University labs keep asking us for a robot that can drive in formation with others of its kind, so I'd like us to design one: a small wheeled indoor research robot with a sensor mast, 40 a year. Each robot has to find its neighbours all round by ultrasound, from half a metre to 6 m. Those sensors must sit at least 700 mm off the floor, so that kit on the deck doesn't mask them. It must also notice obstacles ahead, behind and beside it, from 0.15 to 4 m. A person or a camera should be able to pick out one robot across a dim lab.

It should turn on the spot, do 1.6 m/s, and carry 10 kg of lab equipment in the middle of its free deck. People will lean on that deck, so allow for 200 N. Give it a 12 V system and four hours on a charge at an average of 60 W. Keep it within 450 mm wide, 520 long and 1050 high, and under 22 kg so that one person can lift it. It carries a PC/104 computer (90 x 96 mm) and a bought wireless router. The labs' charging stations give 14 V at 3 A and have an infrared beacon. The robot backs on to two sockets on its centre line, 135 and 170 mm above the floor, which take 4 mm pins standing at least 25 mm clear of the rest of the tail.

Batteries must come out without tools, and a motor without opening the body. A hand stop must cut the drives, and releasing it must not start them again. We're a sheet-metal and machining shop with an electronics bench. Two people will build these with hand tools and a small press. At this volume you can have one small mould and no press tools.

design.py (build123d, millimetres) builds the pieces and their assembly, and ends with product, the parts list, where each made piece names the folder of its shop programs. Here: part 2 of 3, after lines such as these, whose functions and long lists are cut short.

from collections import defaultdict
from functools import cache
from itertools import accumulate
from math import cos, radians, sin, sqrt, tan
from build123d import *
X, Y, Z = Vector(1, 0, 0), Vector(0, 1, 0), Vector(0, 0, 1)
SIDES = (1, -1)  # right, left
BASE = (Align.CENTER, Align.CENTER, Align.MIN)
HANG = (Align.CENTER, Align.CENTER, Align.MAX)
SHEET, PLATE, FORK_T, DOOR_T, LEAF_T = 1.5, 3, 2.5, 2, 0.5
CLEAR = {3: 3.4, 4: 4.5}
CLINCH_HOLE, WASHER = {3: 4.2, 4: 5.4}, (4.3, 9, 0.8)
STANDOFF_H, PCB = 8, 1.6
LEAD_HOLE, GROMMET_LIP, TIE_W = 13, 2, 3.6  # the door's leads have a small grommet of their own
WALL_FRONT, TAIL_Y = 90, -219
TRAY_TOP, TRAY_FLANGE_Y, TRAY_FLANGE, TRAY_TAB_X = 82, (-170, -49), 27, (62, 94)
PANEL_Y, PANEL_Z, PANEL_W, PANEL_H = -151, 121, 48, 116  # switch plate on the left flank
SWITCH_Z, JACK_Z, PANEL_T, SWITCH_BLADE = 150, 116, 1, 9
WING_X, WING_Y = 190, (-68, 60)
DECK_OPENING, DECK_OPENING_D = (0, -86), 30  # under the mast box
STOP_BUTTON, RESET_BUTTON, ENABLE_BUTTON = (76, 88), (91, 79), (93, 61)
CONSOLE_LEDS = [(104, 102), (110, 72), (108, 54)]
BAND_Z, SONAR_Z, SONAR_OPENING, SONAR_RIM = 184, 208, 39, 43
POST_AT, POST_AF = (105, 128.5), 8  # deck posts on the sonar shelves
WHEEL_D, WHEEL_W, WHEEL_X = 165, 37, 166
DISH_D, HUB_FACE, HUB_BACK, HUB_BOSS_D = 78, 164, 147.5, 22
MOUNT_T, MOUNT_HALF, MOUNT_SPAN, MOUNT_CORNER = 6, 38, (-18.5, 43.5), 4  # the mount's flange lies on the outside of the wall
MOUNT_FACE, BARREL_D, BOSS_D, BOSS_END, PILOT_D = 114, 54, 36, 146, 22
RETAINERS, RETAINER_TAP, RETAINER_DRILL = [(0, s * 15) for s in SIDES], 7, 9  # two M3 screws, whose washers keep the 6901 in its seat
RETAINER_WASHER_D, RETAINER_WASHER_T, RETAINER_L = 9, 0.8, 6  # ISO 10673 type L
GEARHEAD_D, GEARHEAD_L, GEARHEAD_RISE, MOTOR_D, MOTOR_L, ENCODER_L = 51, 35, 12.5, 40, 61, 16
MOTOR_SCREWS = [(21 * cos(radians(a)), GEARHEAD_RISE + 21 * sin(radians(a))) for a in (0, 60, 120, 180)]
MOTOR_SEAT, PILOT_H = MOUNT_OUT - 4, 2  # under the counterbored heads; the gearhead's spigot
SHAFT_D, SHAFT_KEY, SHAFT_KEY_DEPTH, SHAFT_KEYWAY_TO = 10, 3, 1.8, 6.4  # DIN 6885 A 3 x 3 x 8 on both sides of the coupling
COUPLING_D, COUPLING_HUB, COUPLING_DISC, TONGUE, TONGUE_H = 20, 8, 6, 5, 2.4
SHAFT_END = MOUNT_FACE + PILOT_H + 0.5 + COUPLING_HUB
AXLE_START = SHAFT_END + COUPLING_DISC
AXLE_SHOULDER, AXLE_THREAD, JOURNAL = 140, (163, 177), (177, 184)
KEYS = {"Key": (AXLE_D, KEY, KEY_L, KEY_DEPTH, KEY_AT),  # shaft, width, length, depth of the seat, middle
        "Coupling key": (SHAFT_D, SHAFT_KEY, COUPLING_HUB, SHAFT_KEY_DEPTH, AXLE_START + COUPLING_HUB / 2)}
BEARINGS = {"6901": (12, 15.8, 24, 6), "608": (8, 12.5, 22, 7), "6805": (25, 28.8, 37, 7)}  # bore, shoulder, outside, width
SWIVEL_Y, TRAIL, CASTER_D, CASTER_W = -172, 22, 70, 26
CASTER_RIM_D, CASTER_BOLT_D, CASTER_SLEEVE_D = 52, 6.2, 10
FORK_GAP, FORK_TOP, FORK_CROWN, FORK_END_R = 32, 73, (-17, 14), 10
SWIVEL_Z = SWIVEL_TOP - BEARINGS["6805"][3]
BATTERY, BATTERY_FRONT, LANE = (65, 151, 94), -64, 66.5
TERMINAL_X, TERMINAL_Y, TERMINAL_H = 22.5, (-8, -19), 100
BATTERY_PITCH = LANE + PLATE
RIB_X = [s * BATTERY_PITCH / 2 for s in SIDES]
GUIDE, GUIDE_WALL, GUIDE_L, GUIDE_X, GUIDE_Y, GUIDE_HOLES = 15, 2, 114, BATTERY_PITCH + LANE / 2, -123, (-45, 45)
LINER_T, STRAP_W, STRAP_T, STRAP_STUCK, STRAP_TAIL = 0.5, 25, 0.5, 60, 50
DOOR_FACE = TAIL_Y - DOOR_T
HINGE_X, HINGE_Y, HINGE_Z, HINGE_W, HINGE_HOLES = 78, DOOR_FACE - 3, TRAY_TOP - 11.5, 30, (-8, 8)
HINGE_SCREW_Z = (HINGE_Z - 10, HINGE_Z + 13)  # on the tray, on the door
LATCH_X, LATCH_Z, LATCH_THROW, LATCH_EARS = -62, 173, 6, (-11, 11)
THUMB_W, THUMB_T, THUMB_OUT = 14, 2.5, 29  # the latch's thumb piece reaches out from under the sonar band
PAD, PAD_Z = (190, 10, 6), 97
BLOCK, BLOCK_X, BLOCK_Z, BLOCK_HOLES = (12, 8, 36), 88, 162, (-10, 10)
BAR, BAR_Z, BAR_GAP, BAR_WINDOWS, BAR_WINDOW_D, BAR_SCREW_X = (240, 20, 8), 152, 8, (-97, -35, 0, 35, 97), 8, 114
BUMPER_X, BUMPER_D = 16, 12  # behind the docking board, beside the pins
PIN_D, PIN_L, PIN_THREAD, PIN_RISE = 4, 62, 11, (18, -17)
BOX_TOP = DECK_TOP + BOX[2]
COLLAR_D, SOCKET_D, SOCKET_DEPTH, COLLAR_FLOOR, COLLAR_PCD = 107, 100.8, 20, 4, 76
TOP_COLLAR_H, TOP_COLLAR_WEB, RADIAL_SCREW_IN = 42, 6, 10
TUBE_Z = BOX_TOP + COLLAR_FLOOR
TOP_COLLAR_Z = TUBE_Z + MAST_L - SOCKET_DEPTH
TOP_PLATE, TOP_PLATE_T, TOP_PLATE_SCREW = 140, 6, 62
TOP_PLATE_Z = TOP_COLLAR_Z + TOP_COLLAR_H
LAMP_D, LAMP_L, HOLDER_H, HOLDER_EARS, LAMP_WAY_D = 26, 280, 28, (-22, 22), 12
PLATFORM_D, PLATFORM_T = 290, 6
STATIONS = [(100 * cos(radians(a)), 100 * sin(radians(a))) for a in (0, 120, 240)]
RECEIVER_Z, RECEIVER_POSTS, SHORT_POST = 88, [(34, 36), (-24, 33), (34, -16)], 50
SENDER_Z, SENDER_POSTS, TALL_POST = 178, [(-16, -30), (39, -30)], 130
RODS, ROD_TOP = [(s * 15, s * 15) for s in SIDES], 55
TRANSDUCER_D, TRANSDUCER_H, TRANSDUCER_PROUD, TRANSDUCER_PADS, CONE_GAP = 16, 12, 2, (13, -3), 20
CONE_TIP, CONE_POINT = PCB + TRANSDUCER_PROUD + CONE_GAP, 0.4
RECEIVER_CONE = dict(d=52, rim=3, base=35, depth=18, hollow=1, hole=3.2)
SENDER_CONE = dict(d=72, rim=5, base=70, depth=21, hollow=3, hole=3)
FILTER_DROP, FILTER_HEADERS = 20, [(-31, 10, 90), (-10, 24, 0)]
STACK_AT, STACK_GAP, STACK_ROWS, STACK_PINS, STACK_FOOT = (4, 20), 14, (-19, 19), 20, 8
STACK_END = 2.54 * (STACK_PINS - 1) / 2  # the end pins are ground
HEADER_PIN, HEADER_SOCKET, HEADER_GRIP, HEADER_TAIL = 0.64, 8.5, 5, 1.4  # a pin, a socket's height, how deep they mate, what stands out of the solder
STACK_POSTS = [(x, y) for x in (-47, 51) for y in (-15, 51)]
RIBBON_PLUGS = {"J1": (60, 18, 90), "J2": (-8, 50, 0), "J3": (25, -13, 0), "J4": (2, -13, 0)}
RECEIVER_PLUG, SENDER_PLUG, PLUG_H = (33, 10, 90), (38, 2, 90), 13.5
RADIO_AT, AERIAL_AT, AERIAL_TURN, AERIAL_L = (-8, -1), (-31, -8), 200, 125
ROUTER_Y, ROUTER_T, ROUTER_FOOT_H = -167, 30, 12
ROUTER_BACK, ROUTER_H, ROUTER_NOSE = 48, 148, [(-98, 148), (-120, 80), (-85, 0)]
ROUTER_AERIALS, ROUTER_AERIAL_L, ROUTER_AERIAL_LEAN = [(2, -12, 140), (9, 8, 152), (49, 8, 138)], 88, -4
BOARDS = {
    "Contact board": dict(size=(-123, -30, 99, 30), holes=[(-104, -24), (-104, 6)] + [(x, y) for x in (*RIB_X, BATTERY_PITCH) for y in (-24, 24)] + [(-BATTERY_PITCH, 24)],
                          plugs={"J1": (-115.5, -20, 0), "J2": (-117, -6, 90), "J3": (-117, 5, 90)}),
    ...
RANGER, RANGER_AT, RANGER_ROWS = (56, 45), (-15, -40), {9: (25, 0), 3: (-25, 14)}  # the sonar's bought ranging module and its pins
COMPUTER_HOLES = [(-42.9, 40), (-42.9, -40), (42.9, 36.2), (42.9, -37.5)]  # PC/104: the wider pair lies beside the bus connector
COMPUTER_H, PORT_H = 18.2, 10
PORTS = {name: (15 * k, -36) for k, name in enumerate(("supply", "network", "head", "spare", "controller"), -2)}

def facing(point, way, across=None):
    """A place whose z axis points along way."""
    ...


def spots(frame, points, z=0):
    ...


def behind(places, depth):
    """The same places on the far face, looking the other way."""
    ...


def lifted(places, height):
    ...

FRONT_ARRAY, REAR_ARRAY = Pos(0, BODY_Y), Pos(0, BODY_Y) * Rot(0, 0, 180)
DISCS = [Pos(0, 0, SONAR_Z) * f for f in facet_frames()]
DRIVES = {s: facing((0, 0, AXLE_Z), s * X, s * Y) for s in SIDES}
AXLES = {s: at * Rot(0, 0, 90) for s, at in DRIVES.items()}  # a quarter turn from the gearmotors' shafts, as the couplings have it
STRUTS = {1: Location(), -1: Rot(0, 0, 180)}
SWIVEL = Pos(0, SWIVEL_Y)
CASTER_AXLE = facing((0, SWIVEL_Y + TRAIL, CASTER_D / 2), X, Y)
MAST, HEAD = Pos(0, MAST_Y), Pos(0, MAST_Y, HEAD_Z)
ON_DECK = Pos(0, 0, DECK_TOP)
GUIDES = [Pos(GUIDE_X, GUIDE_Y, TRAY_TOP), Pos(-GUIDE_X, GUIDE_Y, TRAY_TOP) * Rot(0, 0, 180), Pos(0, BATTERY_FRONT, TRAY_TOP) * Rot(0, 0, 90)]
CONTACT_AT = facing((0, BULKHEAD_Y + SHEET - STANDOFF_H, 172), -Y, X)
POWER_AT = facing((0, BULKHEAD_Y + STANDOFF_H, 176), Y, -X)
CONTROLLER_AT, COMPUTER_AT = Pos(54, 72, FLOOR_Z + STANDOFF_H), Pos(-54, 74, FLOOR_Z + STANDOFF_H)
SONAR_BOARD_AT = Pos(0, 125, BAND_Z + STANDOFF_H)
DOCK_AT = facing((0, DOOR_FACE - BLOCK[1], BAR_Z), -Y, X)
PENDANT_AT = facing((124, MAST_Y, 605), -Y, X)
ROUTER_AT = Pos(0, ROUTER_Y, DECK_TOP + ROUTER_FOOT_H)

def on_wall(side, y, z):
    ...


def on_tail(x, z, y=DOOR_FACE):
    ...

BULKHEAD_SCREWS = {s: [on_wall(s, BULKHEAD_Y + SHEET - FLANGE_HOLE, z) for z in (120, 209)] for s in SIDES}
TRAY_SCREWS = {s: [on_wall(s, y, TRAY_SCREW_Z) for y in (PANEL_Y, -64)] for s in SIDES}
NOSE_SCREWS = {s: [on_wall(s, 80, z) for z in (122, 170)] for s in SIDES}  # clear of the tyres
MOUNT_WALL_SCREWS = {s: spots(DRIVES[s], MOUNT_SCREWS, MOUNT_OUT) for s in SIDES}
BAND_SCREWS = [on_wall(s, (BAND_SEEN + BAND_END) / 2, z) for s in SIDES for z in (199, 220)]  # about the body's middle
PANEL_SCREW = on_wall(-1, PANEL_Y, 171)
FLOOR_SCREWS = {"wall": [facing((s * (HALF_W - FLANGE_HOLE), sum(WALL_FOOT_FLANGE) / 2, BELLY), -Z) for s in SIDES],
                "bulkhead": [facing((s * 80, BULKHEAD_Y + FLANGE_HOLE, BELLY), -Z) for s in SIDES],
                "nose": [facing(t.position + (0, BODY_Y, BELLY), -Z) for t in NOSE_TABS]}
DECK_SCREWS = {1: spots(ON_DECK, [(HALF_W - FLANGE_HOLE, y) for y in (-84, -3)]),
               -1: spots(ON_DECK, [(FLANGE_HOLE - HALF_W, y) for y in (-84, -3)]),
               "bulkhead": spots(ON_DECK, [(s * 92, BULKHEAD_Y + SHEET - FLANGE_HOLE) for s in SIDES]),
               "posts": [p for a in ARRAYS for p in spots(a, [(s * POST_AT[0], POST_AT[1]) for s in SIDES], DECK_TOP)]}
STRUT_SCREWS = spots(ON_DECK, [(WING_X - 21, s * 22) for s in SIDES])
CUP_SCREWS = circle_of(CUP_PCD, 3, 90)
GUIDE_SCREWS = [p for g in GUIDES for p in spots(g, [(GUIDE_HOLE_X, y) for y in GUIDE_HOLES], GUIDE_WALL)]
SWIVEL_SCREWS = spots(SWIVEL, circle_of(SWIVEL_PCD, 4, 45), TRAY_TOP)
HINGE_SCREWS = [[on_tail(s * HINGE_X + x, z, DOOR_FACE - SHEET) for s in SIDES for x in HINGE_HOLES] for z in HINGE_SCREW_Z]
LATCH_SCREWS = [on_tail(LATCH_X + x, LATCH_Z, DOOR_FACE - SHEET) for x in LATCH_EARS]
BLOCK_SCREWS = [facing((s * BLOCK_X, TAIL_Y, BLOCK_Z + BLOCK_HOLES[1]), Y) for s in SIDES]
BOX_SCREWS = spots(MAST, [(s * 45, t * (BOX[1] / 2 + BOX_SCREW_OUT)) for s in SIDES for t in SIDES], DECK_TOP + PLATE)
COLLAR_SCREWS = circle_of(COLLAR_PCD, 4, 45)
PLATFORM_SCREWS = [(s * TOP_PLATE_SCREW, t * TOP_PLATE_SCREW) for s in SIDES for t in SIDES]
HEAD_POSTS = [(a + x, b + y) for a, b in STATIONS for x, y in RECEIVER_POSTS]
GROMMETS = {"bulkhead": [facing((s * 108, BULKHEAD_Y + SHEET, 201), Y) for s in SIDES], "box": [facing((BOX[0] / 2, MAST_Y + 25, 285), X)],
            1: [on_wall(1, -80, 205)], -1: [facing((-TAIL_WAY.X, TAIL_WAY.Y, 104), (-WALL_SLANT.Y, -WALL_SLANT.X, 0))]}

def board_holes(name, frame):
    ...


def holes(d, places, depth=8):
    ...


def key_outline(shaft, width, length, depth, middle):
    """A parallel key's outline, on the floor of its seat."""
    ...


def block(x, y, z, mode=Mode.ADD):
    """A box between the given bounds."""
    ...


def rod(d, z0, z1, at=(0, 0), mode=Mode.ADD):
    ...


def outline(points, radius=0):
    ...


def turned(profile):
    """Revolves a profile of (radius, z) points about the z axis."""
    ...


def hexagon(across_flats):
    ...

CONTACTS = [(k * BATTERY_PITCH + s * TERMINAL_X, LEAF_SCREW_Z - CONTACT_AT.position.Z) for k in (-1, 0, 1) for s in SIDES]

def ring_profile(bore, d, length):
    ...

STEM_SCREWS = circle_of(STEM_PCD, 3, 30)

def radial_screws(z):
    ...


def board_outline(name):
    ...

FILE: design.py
def circuit_board(name, stacked_at=None):
    with BuildPart() as board:
        extrude(board_outline(name), amount=PCB)
        if BOARDS[name]["holes"]:
            holes(3.2, board_holes(name, Location()))
        if name == "Contact board":
            holes(3.2, spots(Location(), CONTACTS))
        if name == "Docking board":
            holes(PIN_D + 0.3, [Pos(0, y) for y in PIN_RISE])
        if name in ("Receiver board", "Transmitter board"):
            holes(TRANSDUCER_D + 0.2, [Location()])
        if stacked_at:
            holes(1, spots(Pos(*stacked_at), [(2.54 * k - STACK_END, y) for k in range(STACK_PINS) for y in STACK_ROWS]))
    return board.part


def make_contact_board():
    return circuit_board("Contact board")


def make_power_board():
    return circuit_board("Power board")


def make_controller_board():
    return circuit_board("Controller board")


def make_sonar_board():
    return circuit_board("Sonar board")


def make_docking_board():
    return circuit_board("Docking board")


def make_head_controller_board():
    return circuit_board("Head controller board", STACK_AT)


def make_head_supply_board():
    return circuit_board("Head supply board", (0, 0))


def make_head_serial_board():
    return circuit_board("Head serial board", (0, 0))


def make_radio_board():
    return circuit_board("Radio board", (0, 0))


def make_receiver_board():
    return circuit_board("Receiver board")


def make_filter_board():
    return circuit_board("Filter board")


def make_transmitter_board():
    return circuit_board("Transmitter board")


def make_pendant_board():
    return circuit_board("Pendant board")


# ---------------------------------------------------------------- standard parts

def shank(d, length):
    turned([(0, 0), (d / 2, 0), (d / 2, 0.12 * d - length), (0.38 * d, -length), (0, -length)])


def socket(across_flats, top, depth):
    extrude(Plane.XY.offset(top) * hexagon(across_flats), amount=-depth, mode=Mode.SUBTRACT)


def domed_head(d, height, edge, flat):
    with BuildSketch() as section:
        with BuildLine():
            dome = SagittaArc((flat / 2, height), (d / 2, edge), 0.12 * height)
            Polyline(dome @ 1, (d / 2, 0), (0, 0), (0, height), dome @ 0)
        make_face()
    revolve(Plane.XZ * section.sketch, Axis.Z)


def button_screw(d, length):
    head, key = {3: (5.7, 2), 4: (7.6, 2.5), 6: (10.5, 4)}[d]
    with BuildPart() as screw:
        shank(d, length)
        domed_head(head, 0.55 * d, 0.08 * d, 1.2 * key)
        socket(key, 0.55 * d, 0.35 * d)
    return screw.part


def pan_screw(length):
    with BuildPart() as screw:
        shank(3, length)
        domed_head(5.6, 2.4, 1.1, 3.2)
        for w, l in ((3, 0.7), (0.7, 3)):
            block((-w / 2, w / 2), (-l / 2, l / 2), (1, 2.4), Mode.SUBTRACT)
    return screw.part


def make_retaining_screw():  # z = 0 lies under its captive washer
    with BuildPart() as screw:
        rod(RETAINER_WASHER_D, 0, RETAINER_WASHER_T)
        with Locations((0, 0, RETAINER_WASHER_T)):
            add(pan_screw(RETAINER_L))
    return screw.part


def cap_screw(length):
    with BuildPart() as screw:
        shank(4, length)
        turned([(0, 0), (3.5, 0), (3.5, 3.6), (3.15, 4), (0, 4)])
        socket(3, 4, 2.2)
    return screw.part


def countersunk_screw(d, length):
    with BuildPart() as screw:
        shank(d, length)
        turned([(0, 0), (1.12 * d, 0), (d / 2, -0.62 * d), (0, -0.62 * d)])
        socket({3: 2, 4: 2.5}[d], 0, 0.4 * d)
    return screw.part


def threaded_rod(d, length, key=0):
    with BuildPart() as part:
        shank(d, length)
        if key:
            socket(key, 0, 2)
    return part.part


def nut(d, across_flats, height, collar=0):
    with BuildPart() as part:
        extrude(hexagon(across_flats), amount=height)
        r, edge = across_flats / 2, 0.06 * across_flats
        revolve(Plane.XZ * outline([(0, 0), (r, 0), (1.2 * r, 1.3 * edge), (1.2 * r, height - 1.3 * edge), (r, height), (0, height)]), Axis.Z, mode=Mode.INTERSECT)
        if collar:
            turned([(0, height), (0.94 * r, height), (0.8 * r, height + collar), (0, height + collar)])
        holes(d, [Location()], 12)
    return part.part


def wing_nut():
    with BuildPart() as part:
        Cone(3, 2.4, 3.9, align=BASE)
        wing = [(2, 1.4), (7.5, 6.9), (5.1, 7.8), (2, 3.9)]
        for s in SIDES:
            extrude(Plane.XZ * outline([(s * x, z) for x, z in wing]), amount=0.6, both=True)
        holes(3, [Location()])
    return part.part


def clinch_nut(d):
    body, height = {3: (6.3, 1.5), 4: (7.9, 2)}[d]
    with BuildPart() as part:
        turned([(d / 2, -0.9), (CLINCH_HOLE[d] / 2, -0.9), (CLINCH_HOLE[d] / 2, 0), (body / 2, 0), (body / 2, height), (d / 2, height)])
    return part.part


def hex_post(length, depth):
    """An M3 male-female spacer that stands on z = 0."""
    with BuildPart() as post:
        extrude(hexagon(6), amount=length)
        shank(3, PLATFORM_T)
        rod(3, length - depth, length, mode=Mode.SUBTRACT)
    return post.part


def inner_ring(size):
    bore, shoulder, _, width = BEARINGS[size]
    with BuildPart() as part:
        turned([(bore / 2 + 0.3, 0), (shoulder / 2, 0), (shoulder / 2, width), (bore / 2 + 0.3, width), (bore / 2, width - 0.3), (bore / 2, 0.3)])
    return part.part


def outer_ring(size):
    _, shoulder, d, width = BEARINGS[size]
    a, b = shoulder / 2 + 0.15, d / 2 - 0.24 * (d - BEARINGS[size][0]) / 2
    with BuildPart() as part:
        turned([(a, 0.3), (b, 0.3), (b, 0), (d / 2 - 0.3, 0), (d / 2, 0.3), (d / 2, width - 0.3), (d / 2 - 0.3, width), (b, width), (b, width - 0.3), (a, width - 0.3)])
    return part.part


def parallel_key(name):
    with BuildPart() as key:
        extrude(key_outline(*KEYS[name]), amount=KEYS[name][1])
    return key.part


def grommet(hole, panel):
    r = hole / 2
    with BuildPart() as part:
        turned([(r - 2, GROMMET_LIP), (r + 1, GROMMET_LIP), (r + 2, 0), (r, 0), (r, -panel), (r + 2, -panel), (r + 1, -panel - GROMMET_LIP), (r - 2, -panel - GROMMET_LIP)])
    return part.part


def cable_tie(bundle):
    with BuildPart() as tie:
        turned(ring_profile(bundle, bundle + 2.4, TIE_W))
        block((bundle / 2 + 0.3, bundle / 2 + 5.5), (-3, 3), (0, TIE_W))
    return tie.part


def make_toggle_switch():  # z = 0 lies on the panel's back
    with BuildPart() as switch:
        block((-14.5, 14.5), (-8, 8), (-17, 0))
        for s in SIDES:  # 6.3 mm blades
            block((s * SWITCH_BLADE - 0.4, s * SWITCH_BLADE + 0.4), (-3.15, 3.15), (-25, -17))
        turned([(0, 0), (6, 0), (6, 9), (2, 9), (2.7, 18.5), (1.5, 20), (0, 20)])
    return switch.part


def make_push_switch():  # z = 0 lies on the panel's face
    with BuildPart() as switch:
        block((-3, 3), (-0.3, 0.3), (-19, -14))
        turned([(0, -14), (3.25, -14), (3.25, -9), (4, -9), (4, 0), (6, 0), (6, 2.5), (5.5, 3), (5, 3), (5, 8), (4, 9), (0, 9)])
    return switch.part


def make_jack():
    with BuildPart() as jack:
        turned([(0, -13), (3.25, -13), (3.25, -8), (4, -8), (4, 0), (5, 0), (5, 2), (2.8, 2), (2.8, -7), (1, -7), (1, 0), (0, 0)])
    return jack.part


def make_led():
    with BuildPart() as led:
        block((-1.5, 1.5), (-0.25, 0.25), (-4, 0))
        turned([(0, 0), (1.9, 0), (1.9, 1), (1.5, 1), (1.5, 3.7), (1.1, 4.7), (0, 5.2)])
    return led.part


# ---------------------------------------------------------------- bought units

MOTOR_END = MOUNT_FACE - GEARHEAD_L - MOTOR_L
HUB_SCREW = facing((0, -COUPLING_D / 2, -COUPLING_HUB / 2), -Y)  # opposite the key; it only keeps a coupling hub from sliding


def make_gearmotor():
    axis = (0, GEARHEAD_RISE)
    with BuildPart() as motor:
        rod(GEARHEAD_D, MOUNT_FACE - GEARHEAD_L, MOUNT_FACE, axis)
        rod(MOTOR_D, MOTOR_END, MOUNT_FACE - GEARHEAD_L, axis)
        rod(30, MOTOR_END - ENCODER_L, MOTOR_END, axis)
        block((-9, 9), (GEARHEAD_RISE, GEARHEAD_RISE + 24), (MOTOR_END - 11, MOTOR_END - 2))  # encoder socket
        rod(PILOT_D - 0.05, MOUNT_FACE, MOUNT_FACE + PILOT_H)
        rod(SHAFT_D + 0.06, MOUNT_FACE - 16, MOUNT_FACE + PILOT_H, mode=Mode.SUBTRACT)
        for spot in MOTOR_SCREWS:
            rod(4, MOUNT_FACE - 8, MOUNT_FACE, spot, Mode.SUBTRACT)
    return motor.part


def make_gearmotor_shaft():  # with its key
    with BuildPart() as shaft:
        turned([(0, MOUNT_FACE - 15.9), (SHAFT_D / 2 - 0.01, MOUNT_FACE - 15.9), (SHAFT_D / 2 - 0.01, SHAFT_END - 0.4), (SHAFT_D / 2 - 0.4, SHAFT_END), (0, SHAFT_END)])
        extrude(key_outline(*KEYS["Coupling key"][:4], SHAFT_END - COUPLING_HUB / 2), amount=SHAFT_KEY)
    return shaft.part


def make_coupling_hub():  # half of an Oldham coupling, which passes torque and no side load; its tongue stands on z = 0
    with BuildPart() as hub:
        rod(COUPLING_D, -COUPLING_HUB, TONGUE_H)
        for s in SIDES:
            block((-COUPLING_D, COUPLING_D), (s * TONGUE / 2, s * COUPLING_D), (0, TONGUE_H), Mode.SUBTRACT)
        rod(SHAFT_D, -COUPLING_HUB, TONGUE_H, mode=Mode.SUBTRACT)
        block((-SHAFT_KEY / 2, SHAFT_KEY / 2), (0, SHAFT_KEYWAY_TO), (-COUPLING_HUB, 0), Mode.SUBTRACT)
        holes(4, [HUB_SCREW], COUPLING_D / 2)
    return hub.part


def make_coupling_disc():
    with BuildPart() as disc:
        rod(COUPLING_D, 0, COUPLING_DISC)
        with Locations(Location(), Pos(0, 0, COUPLING_DISC) * Rot(0, 0, 90)):
            Box(2 * COUPLING_D, TONGUE + 0.02, 2 * TONGUE_H + 0.2, mode=Mode.SUBTRACT)
    return disc.part


def make_caster_hub():  # its two ball bearings are not drawn
    with BuildPart() as hub:
        turned([(CASTER_SLEEVE_D / 2 + 0.04, -CASTER_W / 2), (CASTER_RIM_D / 2, -CASTER_W / 2), (CASTER_RIM_D / 2, CASTER_W / 2), (CASTER_SLEEVE_D / 2 + 0.04, CASTER_W / 2)])
        with Locations(*[Pos(0, 0, s * CASTER_W / 2) for s in SIDES]):  # dished between boss and rim
            Torus(CASTER_RIM_D / 3, 5, mode=Mode.SUBTRACT)
    return hub.part


def make_caster_tread():
    with BuildPart() as tread:
        Cylinder(CASTER_D / 2, CASTER_W)
        fillet(tread.edges().filter_by(GeomType.CIRCLE), 7)
        holes(CASTER_RIM_D, [Location()], CASTER_W)
    return tread.part


def make_caster_sleeve():  # the bolt clamps it between the fork's cheeks
    with BuildPart() as sleeve:
        Cylinder(CASTER_SLEEVE_D / 2, FORK_GAP)
        for s in SIDES:
            rod(CASTER_SLEEVE_D + 3, s * (CASTER_W / 2 + 0.1), s * FORK_GAP / 2)
        holes(CASTER_BOLT_D, [Location()], FORK_GAP)
    return sleeve.part


def make_battery():  # its front face lies at y = 0
    (w, l, h), (y0, y1) = BATTERY, TERMINAL_Y
    with BuildPart() as battery:
        Box(w, l, h, align=(Align.CENTER, Align.MAX, Align.MIN))
        fillet(battery.edges().filter_by(Axis.Z), 2)
        for s in SIDES:  # F1 tabs, 4.8 x 0.8
            across = (s * TERMINAL_X - 2.4, s * TERMINAL_X + 2.4)
            block(across, (y0, y0 - 0.8), (h, TERMINAL_H))
            block(across, (y0, y1), (TERMINAL_H - 0.8, TERMINAL_H))
    return battery.part


def make_pull_strap():  # stuck on a battery's lid; its tail hangs behind the door
    _, l, h = BATTERY
    with BuildPart() as strap:
        block((-STRAP_W / 2, STRAP_W / 2), (STRAP_STUCK - l, -l - 1 - STRAP_T), (h, h + STRAP_T))
        block((-STRAP_W / 2, STRAP_W / 2), (-l - 1, -l - 1 - STRAP_T), (h - STRAP_TAIL, h))
    return strap.part


def make_sonar_disc():
    with BuildPart() as disc:
        r = SONAR_OPENING / 2 - 0.2
        turned([(0, 0), (r - 0.5, 0), (r, -0.5), (r, -SHEET), (SONAR_RIM / 2, -SHEET), (SONAR_RIM / 2, -SHEET - 1.5), (18, -SHEET - 1.5), (17, -9), (0, -9)])
        rod(2 * r - 4, -0.4, 0, mode=Mode.SUBTRACT)  # the grille lies within a rolled rim
    return disc.part


def make_ranging_module():  # fires a disc at 400 V and times its echo
    with BuildPart() as module:
        for pins, spot in RANGER_ROWS.items():
            with Locations(spot):
                Box(2.5, 2.54 * pins, 2.5, align=BASE)
        with Locations((0, 0, 2.5)):
            Box(*RANGER, PCB, align=BASE)
        for x, y, w, l, h in ((-17, 10, 12, 12, 13), (-17, -10, 8, 8, 9), (6, 10, 23, 7, 4), (6, -10, 19, 7, 4)):  # transformer, coil, two chips
            with Locations((x, y, 2.5 + PCB)):
                Box(w, l, h, align=BASE)
    return module.part


def make_computer():  # processor card and supply card
    with BuildPart() as computer:
        for z in (0, COMPUTER_H - PCB):
            block((-48, 48), (-45, 45), (z, z + PCB))
        for spot in COMPUTER_HOLES:
            rod(6, 0, COMPUTER_H, spot)
        block((-42, -35), (-34, 34), (PCB, COMPUTER_H))  # bus connector
        block((-22, 22), (-15, 29), (COMPUTER_H, COMPUTER_H + 4))
        for x in range(-21, 22, 6):  # cooling fins
            block((x - 1, x + 1), (-15, 29), (COMPUTER_H, COMPUTER_H + 18))
        with Locations(*spots(Location(), PORTS.values(), COMPUTER_H)):
            Box(13, 12, PORT_H, align=BASE)
        holes(3.2, spots(Location(), COMPUTER_HOLES), 30)
    return computer.part


def knuckle(x0, x1, d, mode=Mode.ADD):
    with Locations(facing(((x0 + x1) / 2, 0, 0), X)):
        Cylinder(d / 2, abs(x1 - x0), mode=mode)


def make_hinge_base():  # an offset hinge that stops at 90 degrees
    half = HINGE_W / 2
    with BuildPart() as leaf:
        block((-half, half), (1.5, TAIL_Y - HINGE_Y), (-16, -3.3))
        for s in SIDES:
            knuckle(s * 9, s * half, 6)
            block((s * 9, s * half), (-8, TAIL_Y - HINGE_Y), (-4, 1.5))
        knuckle(-half, half, 3)
        holes(CLEAR[3], [facing((x, 3, HINGE_SCREW_Z[0] - HINGE_Z), Y) for x in HINGE_HOLES], 2)
    return leaf.part


def make_hinge_leaf():
    half = HINGE_W / 2
    with BuildPart() as leaf:
        block((-half, half), (1.5, 3), (3.3, 19))
        block((-8.9, 8.9), (1.5, 3), (0, 4))
        knuckle(-8.9, 8.9, 6)
        knuckle(-half, half, 3.08, Mode.SUBTRACT)
        holes(CLEAR[3], [facing((x, 2, HINGE_SCREW_Z[1] - HINGE_Z), Y) for x in HINGE_HOLES], 2)
    return leaf.part


def make_latch_case():
    with BuildPart() as case:
        with BuildSketch():
            RectangleRounded(30, 18, 2)
        extrude(amount=SHEET)
        block((-7, 7), (-9, 9), (0, 6))
        block((-5.05, 5.05), (-9, 9), (1.45, 4.55), Mode.SUBTRACT)
        block((-2.6, 2.6), (1 - LATCH_THROW, 5), (4, 6), Mode.SUBTRACT)
        holes(CLEAR[3], [Pos(x, 0) for x in LATCH_EARS])
    return case.part


def make_latch_bolt():
    with BuildPart() as bolt:
        block((-5, 5), (-9, BAND_Z - LATCH_Z + 3.5), (1.5, 4.5))
        block((-2.5, 2.5), (1, 5), (4.5, 6.5))
        block((-THUMB_W / 2, THUMB_W / 2), (-2, 5), (6.5, 6.5 + THUMB_T))
        block((-THUMB_W / 2, THUMB_W / 2), (-2, THUMB_T - 2), (6.5, THUMB_OUT))
        fillet(bolt.edges().filter_by(Axis.Y).group_by(Axis.Z)[-1], 3)
    return bolt.part


def make_bumper():  # takes the charger's push from the docking board to the door
    with BuildPart() as bumper:
        Cone(BUMPER_D / 2, BUMPER_D / 2 - 1, BLOCK[1], align=BASE)
    return bumper.part


def make_lamp_holder():  # E14
    with BuildPart() as holder:
        with BuildSketch():
            SlotOverall(54, 12)
        extrude(amount=3)
        rod(LAMP_D + 2, 0, HOLDER_H)
        rod(14, HOLDER_H - 18, HOLDER_H, mode=Mode.SUBTRACT)
        holes(CLEAR[3], [Pos(x, 0) for x in HOLDER_EARS])
    return holder.part


def make_lamp():
    with BuildPart() as lamp:
        rod(LAMP_D, 0, LAMP_L)
        fillet(lamp.edges().group_by(Axis.Z)[-1], 10)
        rod(14, -17, 0)  # E14 cap
    return lamp.part


def make_transducer():
    with BuildPart() as can:
        rod(TRANSDUCER_D, -TRANSDUCER_H, 0)
        rod(TRANSDUCER_D - 3, -1, 0, mode=Mode.SUBTRACT)
        for s in SIDES:
            rod(1, -TRANSDUCER_H - 3, -TRANSDUCER_H, (s * 5, 0))
    return can.part


def make_ribbon_plug():  # 2 x 5 at 2.54: a soldered header and the plug that pulls out of it, drawn as one
    with BuildPart() as plug:
        block((-10.1, 10.1), (-4.4, 4.4), (0, 9))
        block((-8.7, 8.7), (-3, 3), (9, PLUG_H))
        block((-1.8, 1.8), (3, 4), (9, PLUG_H - 3))
    return plug.part


def pin_header(pins, height):
    """A socket strip with its pin strip mated, between two boards."""
    with BuildPart() as header:
        Box(2.54 * pins, 2.5, 8.5, align=BASE)
        with Locations((0, 0, height)):
            Box(2.54 * pins, 2.5, 2.5, align=HANG)
        with GridLocations(2.54, 1, pins, 1):
            Box(0.64, 0.64, height, align=BASE)
    return header.part


def stack_strip(has_socket, has_plug):
    """A row of contacts, soldered into the board under z = 0: a socket above it, long tails that plug into the socket below, or both."""
    tip = -PCB - (STACK_GAP - HEADER_SOCKET + HEADER_GRIP if has_plug else HEADER_TAIL)
    with BuildPart() as strip:
        block((-STACK_END - 1.27, STACK_END + 1.27), (-1.25, 1.25), (0, HEADER_SOCKET) if has_socket else (-PCB - 2.5, -PCB))
        with GridLocations(2.54, 1, STACK_PINS, 1):
            rod(HEADER_PIN, tip, HEADER_TAIL)
            if has_socket:
                rod(HEADER_PIN - 0.02, HEADER_SOCKET - HEADER_GRIP - 0.5, HEADER_SOCKET, mode=Mode.SUBTRACT)
    return strip.part


def make_radio_module():
    with BuildPart() as module:
        Box(33, 23, 10, align=BASE)
        chamfer(module.edges().group_by(Axis.Z)[-1], 0.8)
    return module.part


def make_radio_aerial():  # a quarter-wave whip that screws on to a soldered elbow socket, drawn as one
    with BuildPart() as aerial:
        Box(7, 7, 9, align=BASE)
        whip = [(0, 0), (3, 0), (3, 8), (4, 8), (4, 24), (3, 30), (2.5, AERIAL_L - 12), (3.2, AERIAL_L - 11), (3.2, AERIAL_L - 1), (2.2, AERIAL_L), (0, AERIAL_L)]
        revolve(Pos(0, 0, 5) * outline([(x, r) for r, x in whip]), Axis((0, 0, 5), X))
    return aerial.part


def make_serial_plug():  # D-sub 9 in its hood; on the head a socket is plugged into it, which is not drawn
    with BuildPart() as plug:
        extrude(outline([(-22, -6), (-4, -16), (16, -16), (16, 16), (-4, 16), (-22, 6)], 3), amount=15, dir=Z)
        chamfer(plug.edges().group_by(Axis.Z)[-1], 1.5)
        block((16, 22), (-8.5, 8.5), (3.5, 11.5))
    return plug.part


def make_network_coupler():
    with BuildPart() as coupler:
        Box(15, 26, 15, align=BASE)
        fillet(coupler.edges().filter_by(Axis.Y), 2)
    return coupler.part


def router_outline(inset=0):
    with BuildSketch() as side:
        with BuildLine():
            nose = ThreePointArc(*ROUTER_NOSE)
            Polyline(nose @ 1, (ROUTER_BACK, 0), (ROUTER_BACK, ROUTER_H), nose @ 0)
        make_face()
        fillet(side.vertices(), 9)
        if inset:
            offset(amount=-inset)
    return Plane.XZ * side.sketch


def router_aerial_places():
    return [Pos(*p) * Rot(0, ROUTER_AERIAL_LEAN, 0) for p in ROUTER_AERIALS]


def router_aerial_sockets():
    with Locations(*router_aerial_places()):
        Cylinder(4.5, 30, align=BASE, mode=Mode.SUBTRACT)


@cache
def make_router_band():  # the dark strip round the nose, and the aerial deck on top
    with BuildPart() as band:
        extrude(router_outline(), amount=5, both=True)
        extrude(router_outline(4), amount=5, both=True, mode=Mode.SUBTRACT)
        block((-60, 60), (-6, 6), (-1, ROUTER_H - 4), Mode.SUBTRACT)
        top = [(-66, ROUTER_H - 4), (ROUTER_BACK - 6, ROUTER_H - 4), (ROUTER_BACK - 6, ROUTER_H + 10), (-48, ROUTER_H + 10)]
        extrude(Plane.XZ * outline(top), amount=10, both=True)
        router_aerial_sockets()
    return band.part


def make_router_case():
    with BuildPart() as case:
        extrude(router_outline(), amount=ROUTER_T / 2, both=True)
        fillet(case.edges().group_by(Axis.Y)[0] + case.edges().group_by(Axis.Y)[-1], 7)
        for s in SIDES:  # a dished panel on each side
            with BuildSketch(Plane.XZ.offset(s * ROUTER_T / 2)) as panel:
                Polygon((-72, 12), (ROUTER_BACK + 10, 12), (ROUTER_BACK + 10, 131), (-72, 131), align=None)
                fillet(panel.vertices().group_by(Axis.X)[0], 55)
            extrude(amount=-s * 2.5, taper=60, mode=Mode.SUBTRACT)
        for z in range(30, 110, 17):  # network ports
            block((ROUTER_BACK - 8, ROUTER_BACK), (-6, 6), (z - 6, z + 6), Mode.SUBTRACT)
        add(make_router_band(), mode=Mode.SUBTRACT)
        router_aerial_sockets()
    return case.part


def make_router_foot():
    with BuildPart() as foot:
        extrude(outline([(-96, -2), (-55, -34), (38, -34), (64, -2), (38, 23), (-55, 23)], 16), amount=ROUTER_FOOT_H, dir=-Z)
        fillet(foot.edges().group_by(Axis.Z)[-1], 6)
        with BuildSketch():
            with Locations((-6, -18)):
                SlotOverall(92, 8)
        extrude(amount=-ROUTER_FOOT_H, mode=Mode.SUBTRACT)
    return foot.part


def make_router_aerial():
    with BuildPart() as aerial:
        turned([(0, 0), (4.5, 0), (4.5, 24), (3.8, 28), (3, ROUTER_AERIAL_L - 2), (1.8, ROUTER_AERIAL_L), (0, ROUTER_AERIAL_L)])
    return aerial.part


# ---------------------------------------------------------------- assembly

PLACES, JOINS = defaultdict(list), []


def put(piece, *places):
    """Places copies of a piece, and gives their names."""
    first = len(PLACES[piece])
    PLACES[piece] += places
    return [f"{piece}-{n + 1}" for n in range(first, len(PLACES[piece]))]


def join(copies, others, how):
    JOINS.extend([a, b, how] for a in copies for b in others)
    return copies


def step(copies, way=None, travel=0):
    return [{"put": copies, "from": list(way), "travel": travel} if way else {"put": copies}]


def driven(copies, travel=12, sign=1):
    """Steps that bring each copy in along its own axis."""
    ways = defaultdict(list)
    for name in copies:
        piece, _, n = name.rpartition("-")
        ways[tuple(round(sign * v, 5) for v in Plane(PLACES[piece][int(n) - 1]).z_dir)].append(name)
    return [s for way, names in ways.items() for s in step(names, way, travel)]


def group(name, steps, way=None, travel=0):
    """Steps that build a sub-assembly aside, and the step that fits it."""
    return [{"group": name, "steps": steps}, *step(["@" + name], way, travel)]


def copies_in(steps):
    return [c for s in steps for c in (copies_in(s["steps"]) if "group" in s else s["put"]) if c[0] != "@"]


def clinched(panel, d, screws, grip):
    return driven(join(put(f"Clinch nut M{d}", *behind(screws, grip)), panel, "press"), 4)


def standoffs(panel, places):
    return driven(join(put("Clinch standoff", *lifted(places, -STANDOFF_H)), panel, "press"), 10, -1)


def screwed(screw, places):
    return driven(put(screw, *places), int(screw.split("x")[-1]) + 3)


def grommets(panel, places, piece="Grommet"):
    return driven(join(put(piece, *places), panel, "snap"), 8)


def tied(piece, grommet, panel):
    """A tie round the cables just behind a grommet; its head takes a pull on them."""
    return [{"put": put(piece, grommet * Pos(0, 0, -panel - GROMMET_LIP - TIE_W)), "in_place": "tied"}]


def board_on_standoffs(name, frame):
    return driven(put(name, frame), 15) + screwed("Screw M3x6", lifted(board_holes(name, frame), PCB))


def bearing(size, place):
    return put(f"Bearing {size} inner ring", place) + put(f"Bearing {size} outer ring", place)


def bulkhead_steps():
    panel = put("Bulkhead", Location())
    contact_board = put("Contact board", CONTACT_AT)
    feet = spots(CONTACT_AT, CONTACTS, PCB)
    contacts = (driven(join(put("Spring contact", *feet), contact_board, "solder")) + screwed("Screw M3x6", lifted(feet, LEAF_T))
                + driven(put("Nut M3", *behind(feet, PCB)), 6))
    return group("bulkhead", step(panel)
                 + clinched(panel, 4, BULKHEAD_SCREWS[1] + BULKHEAD_SCREWS[-1], 2 * SHEET) + clinched(panel, 4, DECK_SCREWS["bulkhead"], PLATE + SHEET)
                 + standoffs(panel, board_holes("Contact board", CONTACT_AT) + board_holes("Power board", POWER_AT)) + grommets(panel, GROMMETS["bulkhead"])
                 + group("contacts", step(contact_board) + contacts, -Y, 30) + screwed("Screw M3x6", lifted(board_holes("Contact board", CONTACT_AT), PCB))
                 + board_on_standoffs("Power board", POWER_AT))

def wall_steps(side, turning):
    """A side wall with its drive unit, which goes in and comes out from outside; turning gathers what turns with the wheel."""
    at, out, name = DRIVES[side], side * X, "Right" if side > 0 else "Left"
    wall, mount, axle, shaft = put(f"{name} wall", Location()), put("Motor mount", at), put("Axle", AXLES[side]), put("Gearmotor shaft", at)
    inner, outer = bearing("6901", at * Pos(0, 0, AXLE_SHOULDER))
    join([outer], mount, "press")
    join([inner], axle, "press")

    def coupling_hub(place, way):
        hub = step(put("Coupling hub", place), way, 12) + driven(put("Set screw M4x5", place * HUB_SCREW), 8)
        turning.extend(copies_in(hub))
        return hub

    key, disc = put("Coupling key", AXLES[side]), put("Coupling disc", at * Pos(0, 0, SHAFT_END))
    turning += axle + shaft + key + disc + [inner]
    drive = (step(mount) + step([inner, outer], out, 10) + driven(put("Retaining screw", *spots(at, RETAINERS, BOSS_END)))
             + group(f"{name} axle", step(axle) + step(key, Plane(AXLES[side]).y_dir, 6) + coupling_hub(AXLES[side] * Pos(0, 0, AXLE_START) * Rot(0, 180, 0), -out), -out, 75)
             + step(disc, -out, 25)
             + group(f"{name} gearmotor", step(put("Gearmotor", at) + shaft) + coupling_hub(at * Pos(0, 0, SHAFT_END), out), -out, 20)
             + screwed("Cap screw M4x30", spots(at, MOTOR_SCREWS, MOTOR_SEAT)))
    steps = (step(wall) + clinched(wall, 4, DECK_SCREWS[side], PLATE + SHEET) + clinched(wall, 4, MOUNT_WALL_SCREWS[side], MOUNT_T + SHEET)
             + grommets(wall, GROMMETS[side], "Grommet" if side > 0 else "Lead grommet"))
    if side < 0:
        plate = put("Switch plate", Location())
        switch, jack = (on_wall(-1, PANEL_Y, z) * Pos(0, 0, PANEL_T) for z in (SWITCH_Z, JACK_Z))
        steps += (clinched(wall, 4, [PANEL_SCREW], SHEET) + step(plate, out, 10) + screwed("Screw M4x6", lifted([PANEL_SCREW], PANEL_T))
                  + driven(put("Main switch", switch * Pos(0, 0, -PANEL_T - SHEET) * Rot(0, 0, 90)), 22, -1) + driven(put("Switch nut", switch), 22)
                  + driven(put("Charge socket", jack), 16) + driven(put("Nut M8x1", *behind([jack], PANEL_T + SHEET)))
                  + tied("Door cable tie", GROMMETS[side][0], SHEET))
    return (group(f"{name} wall", steps, out, 60) + screwed("Screw M4x6", BULKHEAD_SCREWS[side])
            + group(f"{name} drive unit", drive, out, 140) + screwed("Screw M4x10", MOUNT_WALL_SCREWS[side]))


def tray_steps(swivelling, rolling):
    tray, housing, stem = put("Tray", Location()), put("Swivel housing", SWIVEL), put("Swivel stem", SWIVEL)
    inner, outer = bearing("6805", SWIVEL * Pos(0, 0, SWIVEL_Z))
    join([outer], housing, "press")
    join([inner], stem, "press")
    steps = (step(tray) + clinched(tray, 4, TRAY_SCREWS[1] + TRAY_SCREWS[-1], SHEET + PLATE) + clinched(tray, 3, GUIDE_SCREWS, GUIDE_WALL + PLATE)
             + clinched(tray, 3, HINGE_SCREWS[0], SHEET + DOOR_T + PLATE) + step(put("Battery guide", *GUIDES), Z, 20) + screwed("Screw M3x8", GUIDE_SCREWS)
             + step(join(put("Lane rib", *[Pos(x, 0, TRAY_TOP) for x in RIB_X]), tray, "glue"), Z, 20)
             + group("swivel", step(housing) + step([inner, outer], -Z, 10) + step(stem, -Z, 15), -Z, 40) + screwed("Countersunk screw M3x8", SWIVEL_SCREWS))
    fork = step(put("Caster fork", SWIVEL), -Z, 20) + screwed("Screw M3x10", behind(spots(SWIVEL, STEM_SCREWS, FORK_TOP), FORK_T))  # set with thread-locking compound
    wheel, sleeve = put("Caster hub", CASTER_AXLE) + put("Caster tread", CASTER_AXLE), put("Caster sleeve", CASTER_AXLE)
    outside = CASTER_AXLE * Pos(0, 0, FORK_GAP / 2 + FORK_T)
    bolt = screwed("Screw M6x45", [outside]) + driven(put("Lock nut M6", *behind([outside], FORK_GAP + 2 * FORK_T)))
    swivelling += stem + sleeve + [inner] + copies_in(fork + bolt)
    rolling += wheel
    return group("tray", steps + fork + step(wheel + sleeve, -Z, 60) + bolt, -X, 280) + screwed("Screw M4x8", TRAY_SCREWS[1])


def nose_steps():
    floor, nose = put("Floor", Location()), put("Nose", Location())
    screws, posts = [p for row in FLOOR_SCREWS.values() for p in row], spots(COMPUTER_AT, COMPUTER_HOLES)
    return (group("floor", step(floor) + clinched(floor, 4, screws, 2 * SHEET) + standoffs(floor, board_holes("Controller board", CONTROLLER_AT) + posts)
                  + board_on_standoffs("Controller board", CONTROLLER_AT) + driven(put("Computer", COMPUTER_AT), 15) + screwed("Screw M3x25", lifted(posts, COMPUTER_H)), Y, 140)
            + screwed("Screw M4x6", FLOOR_SCREWS["wall"] + FLOOR_SCREWS["bulkhead"])
            + group("nose", step(nose) + clinched(nose, 4, NOSE_SCREWS[1] + NOSE_SCREWS[-1], 2 * SHEET), Y, 120)
            + screwed("Screw M4x6", NOSE_SCREWS[1] + NOSE_SCREWS[-1] + FLOOR_SCREWS["nose"]))


def sonar_steps(name, at):
    band, shelf = put("Sonar band", at), put("Sonar shelf", at)
    screws, feet = [at * p for p in BAND_SCREWS], spots(at, [(s * POST_AT[0], POST_AT[1]) for s in SIDES], BAND_Z + SHEET)
    discs = join(put("Sonar disc", *[at * d for d in DISCS]), band, "glue")
    board, on = put("Sonar board", at * SONAR_BOARD_AT), board_holes("Sonar board", at * SONAR_BOARD_AT)
    module = join(put("Ranging module", at * SONAR_BOARD_AT * Pos(*RANGER_AT, PCB)), board, "solder")
    loaded = (step(shelf) + clinched(shelf, 4, screws, 3 * SHEET) + standoffs(shelf, on)
              + group(f"{name} sonar board", step(board) + driven(module), Z, 15) + screwed("Screw M3x6", lifted(on, PCB)) + step(put("Deck post", *feet), Z, 10) + screwed("Screw M4x8", behind(feet, SHEET)))
    liner = step(join(put("Shelf liner", at), shelf, "glue"), -Z, 10) if at is REAR_ARRAY else []
    return group(f"{name} sonar", step(band) + driven(discs, 10, -1) + group(f"{name} shelf", loaded, -Z, 55) + liner, Z, 55) + screwed("Screw M4x8", screws)


def wheel_steps(side, turning):
    at, out = AXLES[side], side * X
    hub = put("Wheel hub", at * Rot(0, 0, 90))
    tyre = join(put("Tyre", at * Pos(0, 0, WHEEL_X)), hub, "glue")
    steps = (step(put("Wheel spacer", at * Pos(0, 0, BOSS_END)), out, 45) + step(put("Key", at), Plane(at).y_dir, 10)
             + group(f"wheel {hub[0][-1]}", step(hub) + step(tyre, out, 40), out, 45) + driven(put("Lock nut M10x1", at * Pos(0, 0, HUB_FACE)), 25))
    turning += copies_in(steps)
    return steps


def deck_steps():
    deck, buttons = put("Deck", Location()), spots(ON_DECK, [STOP_BUTTON, RESET_BUTTON, ENABLE_BUTTON])
    loaded = (step(deck) + clinched(deck, 4, BOX_SCREWS, 2 * PLATE) + grommets(deck, spots(ON_DECK, [DECK_OPENING]), "Deck grommet")
              + driven(put("Stop button", buttons[0]) + put("Reset button", buttons[1]) + put("Enable button", buttons[2]), 22)
              + driven(put("Nut M8x1", *behind(buttons, PLATE)), 20)
              + driven(join(put("Console lamp", *spots(ON_DECK, CONSOLE_LEDS, -PLATE - 1)), deck, "glue"), 8, -1))
    return group("deck", loaded, Z, 30) + screwed("Screw M4x8", [p for row in DECK_SCREWS.values() for p in row])


def strut_steps(side, turning):
    at, out = DRIVES[side], side * X
    strut, cup, screws = put("Strut", STRUTS[side]), put("Bearing cup", at), [STRUTS[side] * p for p in STRUT_SCREWS]
    inner, outer = bearing("608", at * Pos(0, 0, JOURNAL[0]))
    join([outer], cup, "press")
    turning.append(inner)
    # The strut slides on and off the axle with its bearing. The cup's screws are tightened last, so that the axle centres it.
    loaded = (step(strut) + clinched(strut, 4, screws, 2 * PLATE) + group(f"bearing cup {cup[0][-1]}", step(cup) + step([inner, outer], -out, 10), -out, 20)
              + screwed("Screw M3x10", spots(at, CUP_SCREWS, WING_X)))
    return group(f"strut {strut[0][-1]}", loaded, out, 40) + screwed("Screw M4x10", screws)


def battery_steps():
    steps = []
    for n, k in enumerate((-1, 0, 1), 1):
        battery = put("Battery", at := Pos(k * BATTERY_PITCH, BATTERY_FRONT, TRAY_TOP))
        steps += group(f"battery {n}", step(battery) + step(join(put("Pull strap", at), battery, "glue"), Z, 55), -Y, 200)
    return steps


def door_steps():
    """The door's steps, and the copies that swing with it."""
    door, dock = put("Door", Location()), put("Docking board", DOCK_AT)
    hinges, latch = [Pos(s * HINGE_X, HINGE_Y, HINGE_Z) for s in SIDES], on_tail(LATCH_X, LATCH_Z)
    bases, bolt = put("Hinge base", *hinges), put("Latch bolt", latch)
    bar_screws, pins = spots(DOCK_AT, [(s * BAR_SCREW_X, 0) for s in SIDES], PCB), spots(DOCK_AT, [(0, y) for y in PIN_RISE])
    bar = (step(dock) + driven(put("Charging pin", *lifted(pins, -5)), 20) + driven(put("Nut M4", *lifted(pins, PCB)), 60) + driven(put("Nut M4", *behind(pins, 0))))
    leaf = (step(door) + clinched(door, 3, HINGE_SCREWS[1] + LATCH_SCREWS, SHEET + DOOR_T)
            + [s for pair in zip(bases, put("Hinge leaf", *hinges)) for s in step(list(pair), -Y, 15)] + screwed("Screw M3x5", HINGE_SCREWS[1])
            + step(put("Bar block", *[Pos(s * BLOCK_X, DOOR_FACE - BLOCK[1] / 2, BLOCK_Z) for s in SIDES]), -Y, 15) + screwed("Screw M3x8", BLOCK_SCREWS)
            + driven(join(put("Door pad", facing((0, TAIL_Y, PAD_Z), Y, X)), door, "glue"))
            + driven(join(put("Bumper", *[on_tail(s * BUMPER_X, BAR_Z) for s in SIDES]), door, "glue")))
    fittings = ([{"put": put("Latch case", latch) + bolt, "path": [[0, 0, -8], [0, -50, 0]]}] + screwed("Screw M3x5", LATCH_SCREWS)
                + group("docking board", bar, -Y, 40) + screwed("Screw M3x8", spots(DOCK_AT, [(s * BLOCK_X, 0) for s in SIDES], PCB))
                + driven(put("Bar spacer", *bar_screws)) + driven(put("Docking bar", DOCK_AT * Pos(0, 0, PCB + BAR_GAP)), 60)
                + screwed("Screw M3x22", lifted(bar_screws, BAR_GAP + BAR[2])) + driven(put("Nut M3", *behind(bar_screws, PCB)), 6))
    return (group("door", leaf, -Y, 50) + screwed("Screw M3x8", HINGE_SCREWS[0]) + fittings,
            [c for c in copies_in(leaf + fittings) if c not in bases + bolt])


def mast_steps():
    box, foot, top = put("Mast box", MAST), MAST * Pos(0, 0, BOX_TOP), MAST * Pos(0, 0, TOP_COLLAR_Z)
    screws, plate = spots(foot, COLLAR_SCREWS, COLLAR_FLOOR), MAST * Pos(0, 0, TOP_PLATE_Z)
    collar = put("Foot collar", foot)
    loaded = (step(box) + clinched(box, 4, screws, COLLAR_FLOOR + PLATE) + grommets(box, GROMMETS["box"], "Box grommet")
              + tied("Mast cable tie", GROMMETS["box"][0], PLATE))
    # The tube is bonded into the foot collar. Three screws pin the top collar to it, so that the head lifts off for a new lamp.
    return (group("mast box", loaded, Z, 20) + screwed("Screw M4x10", BOX_SCREWS) + step(collar, Z, 20) + screwed("Screw M4x10", screws)
            + step(put("Lamp holder", foot * Pos(0, 0, COLLAR_FLOOR)), Z, 30) + screwed("Screw M3x6", spots(foot, [(x, 0) for x in HOLDER_EARS], COLLAR_FLOOR + 3))
            + step(put("Lamp", foot * Pos(0, 0, COLLAR_FLOOR + HOLDER_H)), Z, 25)
            + step(join(put("Mast tube", MAST * Pos(0, 0, TUBE_Z)), collar, "glue"), Z, 320)
            + step(put("Top collar", top), Z, 25) + screwed("Screw M3x8", [top * p for p in radial_screws(SOCKET_DEPTH - RADIAL_SCREW_IN)])
            + step(put("Top plate", plate), Z, 15) + screwed("Countersunk screw M4x12", spots(plate, COLLAR_SCREWS, TOP_PLATE_T)))


def on_board(frame, spot):
    return frame * Pos(spot[0], spot[1], PCB) * Rot(0, 0, spot[2])


def station_steps(kind, at, plug, posts, size):
    """A board with its transducer, the long screws that level it on its posts, and the cone above it."""
    receives, board, cone = kind == "Receiver", put(f"{kind} board", at), put(f"{kind} cone", at * Pos(0, 0, CONE_TIP))
    steps = (step(board) + step(join(put("Transducer", at * Pos(0, 0, PCB + TRANSDUCER_PROUD)), board, "glue"), Z, 20)
             + step(join(put("Ribbon plug", on_board(at, plug)), board, "solder"), Z, 15))
    feet, under_rim = behind(spots(at, posts), 0), spots(at, RODS, CONE_TIP + size["depth"])
    if receives:
        under = at * Pos(0, 0, -FILTER_DROP - PCB)
        small = put("Filter board", under)
        headers = join(put("Filter header", *[on_board(under, h) for h in FILTER_HEADERS]), board + small, "solder")
        steps += step(headers, -Z, 25) + step(small, -Z, 10) + screwed("Pan screw M3x50", spots(at, posts, PCB)) + driven(put("Nut M3", *feet), 55)
        hung = (step(cone) + step(put("Rod M3x60", *spots(at, RODS, ROD_TOP)), Z, 65)
                + driven(put("Nut M3", *lifted(under_rim, size["rim"])), 15) + driven(put("Nut M3", *behind(under_rim, 0)), 50))
    else:
        steps += screwed("Pan screw M3x60", spots(at, posts, PCB)) + driven(put("Wing nut M3", feet[0]) + put("Nut M3", feet[1]), 65)
        hung = step(cone) + step(put("Rod M3x55", *lifted(under_rim, size["rim"])), -Z, 15)
    hung += driven(put("Nut M3", *spots(at, RODS, PCB)), 15, -1)
    return group(board[0].lower(), steps, Z, 30) + group(cone[0].lower(), hung, Z, 15) + driven(put("Nut M3", *behind(spots(at, RODS), 0)), 8)


STACK = {name: HEAD * Pos(*STACK_AT, STACK_FOOT + (k + 1) * (PCB + STACK_GAP)) for k, name in enumerate(("Head supply board", "Head serial board", "Radio board"))}
STACK_BASE = HEAD * Pos(0, 0, STACK_FOOT)
RECEIVERS, SENDER = spots(HEAD, STATIONS, RECEIVER_Z), HEAD * Pos(0, 0, SENDER_Z)
HEAD_PLUG_AT, DECK_PLUG_AT = HEAD * Pos(102, 10) * Rot(0, 0, 180), ON_DECK * Pos(146, 32) * Rot(0, 0, 20)
COUPLER_AT = ON_DECK * Pos(144, -137)


def head_steps():
    platform, lower = put("Platform", HEAD), put("Head controller board", STACK_BASE)

    def strips(piece, board, at):
        return join(put(piece, *spots(at, [(0, y) for y in STACK_ROWS], PCB)), board, "solder")

    sockets = strips("Stack socket", lower, STACK_BASE * Pos(*STACK_AT))
    steps = (step(platform) + driven(put("Spacer M3x8", *spots(HEAD, STACK_POSTS)) + put("Post M3x50", *spots(HEAD, HEAD_POSTS)))
             + step(lower, Z, 15) + screwed("Pan screw M3x6", spots(STACK_BASE, STACK_POSTS, PCB)) + step(sockets, Z, 15)
             + step(join(put("Ribbon plug", *[on_board(STACK_BASE, p) for p in RIBBON_PLUGS.values()]), lower, "solder"), Z, 15))
    for name, at in STACK.items():  # each board has one strip a row, and plugs into the board below
        lower, on_top = put(name, at), name == "Radio board"
        plugs = strips("Stack pins" if on_top else "Stack header", lower, at)
        for plug, below in zip(plugs, sockets):
            join([plug], [below], "press")
        steps += group(name.lower(), step(lower) + step(plugs, -Z if on_top else Z, 15), Z, 20)
        sockets = plugs
    radio = STACK["Radio board"]
    steps += (step(join(put("Radio module", on_board(radio, (*RADIO_AT, 0))), lower, "solder"), Z, 15)
              + step(join(put("Radio aerial", on_board(radio, (*AERIAL_AT, AERIAL_TURN))), lower, "solder"), Z, 15)
              + step(join(put("Serial plug", HEAD_PLUG_AT), platform, "rests"), Z, 20) + driven(put("Post M3x130", *spots(HEAD, SENDER_POSTS))))
    for at in RECEIVERS:
        steps += station_steps("Receiver", at, RECEIVER_PLUG, RECEIVER_POSTS, RECEIVER_CONE)
    steps += station_steps("Transmitter", SENDER, SENDER_PLUG, SENDER_POSTS, SENDER_CONE)
    bolts = spots(HEAD, PLATFORM_SCREWS)
    return (group("head", steps, Z, 30) + screwed("Screw M4x20", behind(bolts, PLATFORM_T + TOP_PLATE_T))
            + driven(put("Washer M4", *bolts), 9) + driven(put("Lock nut M4", *lifted(bolts, WASHER[2])), 9))


def accessory_steps():
    foot = join(put("Router foot", ROUTER_AT), ["Deck-1"], "glue")  # it peels off a self-adhesive hook-and-loop pad
    router = foot + put("Router case", ROUTER_AT) + put("Router band", ROUTER_AT) + put("Router aerial", *[ROUTER_AT * p for p in router_aerial_places()])
    # The spare serial plug lies loose at the end of its cable; the coupler sticks on double-sided tape.
    return (step(router, Z, 30) + step(join(put("Serial plug", DECK_PLUG_AT), ["Deck-1"], "rests"), Z, 20)
            + step(join(put("Network coupler", COUPLER_AT), ["Deck-1"], "glue"), Z, 20) + step(put("Pendant board", PENDANT_AT), X, 40))


# ---------------------------------------------------------------- wiring

RED, BLACK_WIRE, GREY, WHITE = "#8e2230 plastic", "black rubber", "#b4a892 plastic", "#cfcbc8 plastic"
SUPPLY_PAIR, SIGNAL_PAIR, RIBBON, RIBBON_PITCH = [RED, BLACK_WIRE], [WHITE, BLACK_WIRE], ["#9c4a5a plastic"] + 9 * ["#b9b7bd plastic"], 1.27


def laid(radius, *points):
    """A cable's way in straight stretches with round corners, as points with their directions."""
    points = [Vector(p) for p in points]
    legs = [b - a for a, b in zip(points, points[1:])]
    way = [(points[0], legs[0].normalized())]
    for n, (corner, a, b) in enumerate(zip(points[1:], legs, legs[1:])):
        u, v, half = a.normalized(), b.normalized(), radians(a.get_angle(b)) / 2
        back = min(radius * tan(half), a.length * (0.49 if n else 0.9), b.length * (0.49 if n < len(legs) - 2 else 0.9))
        way += [(corner - u * back, u), (corner + (v - u).normalized() * back * tan(half / 2), (u + v).normalized()), (corner + v * back, v)]
    return way + [(points[-1], legs[-1].normalized())]


def draped(*points):
    """A cable's way that hangs in a smooth curve through the points."""
    points = [Vector(p) for p in points]
    legs = [(b - a).normalized() for a, b in zip(points, points[1:])]
    return list(zip(points, [legs[0], *[(a + b).normalized() for a, b in zip(legs, legs[1:])], legs[-1]]))


def cable(d, finish, way, starts_on="frame"):
    """Its first two points move with the body that it starts on."""
    return [{"d": d, "finish": finish, "through": [[starts_on if n < 2 else "frame", [round(c, 2) for c in p], [round(c, 3) for c in t]] for n, (p, t) in enumerate(way)]}]


def wires(d, finishes, way, across=X, twist=0, ends_across=None, starts_on="frame"):
    """Wires side by side. They start in a row along across, and turn by twist degrees, or until they lie along ends_across."""
    rows, before = [], way[0][1]
    for _, heading in way:
        if before.cross(heading).length > 1e-6:
            across = across.rotate(Axis((0, 0, 0), before.cross(heading)), before.get_angle(heading))
        across = (across - heading * across.dot(heading)).normalized()
        rows.append(across)
        before = heading
    if ends_across:
        twist = (across.get_signed_angle(ends_across, before) + 90) % 180 - 90
    gone = [0, *accumulate((b[0] - a[0]).length for a, b in zip(way, way[1:]))]
    rows = [row.rotate(Axis((0, 0, 0), t), twist * length / gone[-1]) for row, (_, t), length in zip(rows, way, gone)]
    return [c for k, finish in enumerate(finishes)
            for c in cable(d, finish, [(p + row * d * (k - (len(finishes) - 1) / 2), t) for (p, t), row in zip(way, rows)], starts_on)]


def out_of(place, length, x=0, y=0):
    """A terminal, and a point straight out from it."""
    return [(place * Pos(x, y, z)).position for z in (0, length)]


def into(place, length, x=0, y=0):
    return out_of(place, length, x, y)[::-1]


def pad(board, frame, ref):
    return frame * Pos(*BOARDS[board]["plugs"][ref][:2], PCB)


def clamps(board, frame, ref, pitch=5.08):
    """The two wire mouths of a screw terminal, plus first."""
    return [on_board(frame, BOARDS[board]["plugs"][ref]) * facing((s * pitch / 2, -pitch, 4), -Y, X) for s in (-1, 1)]
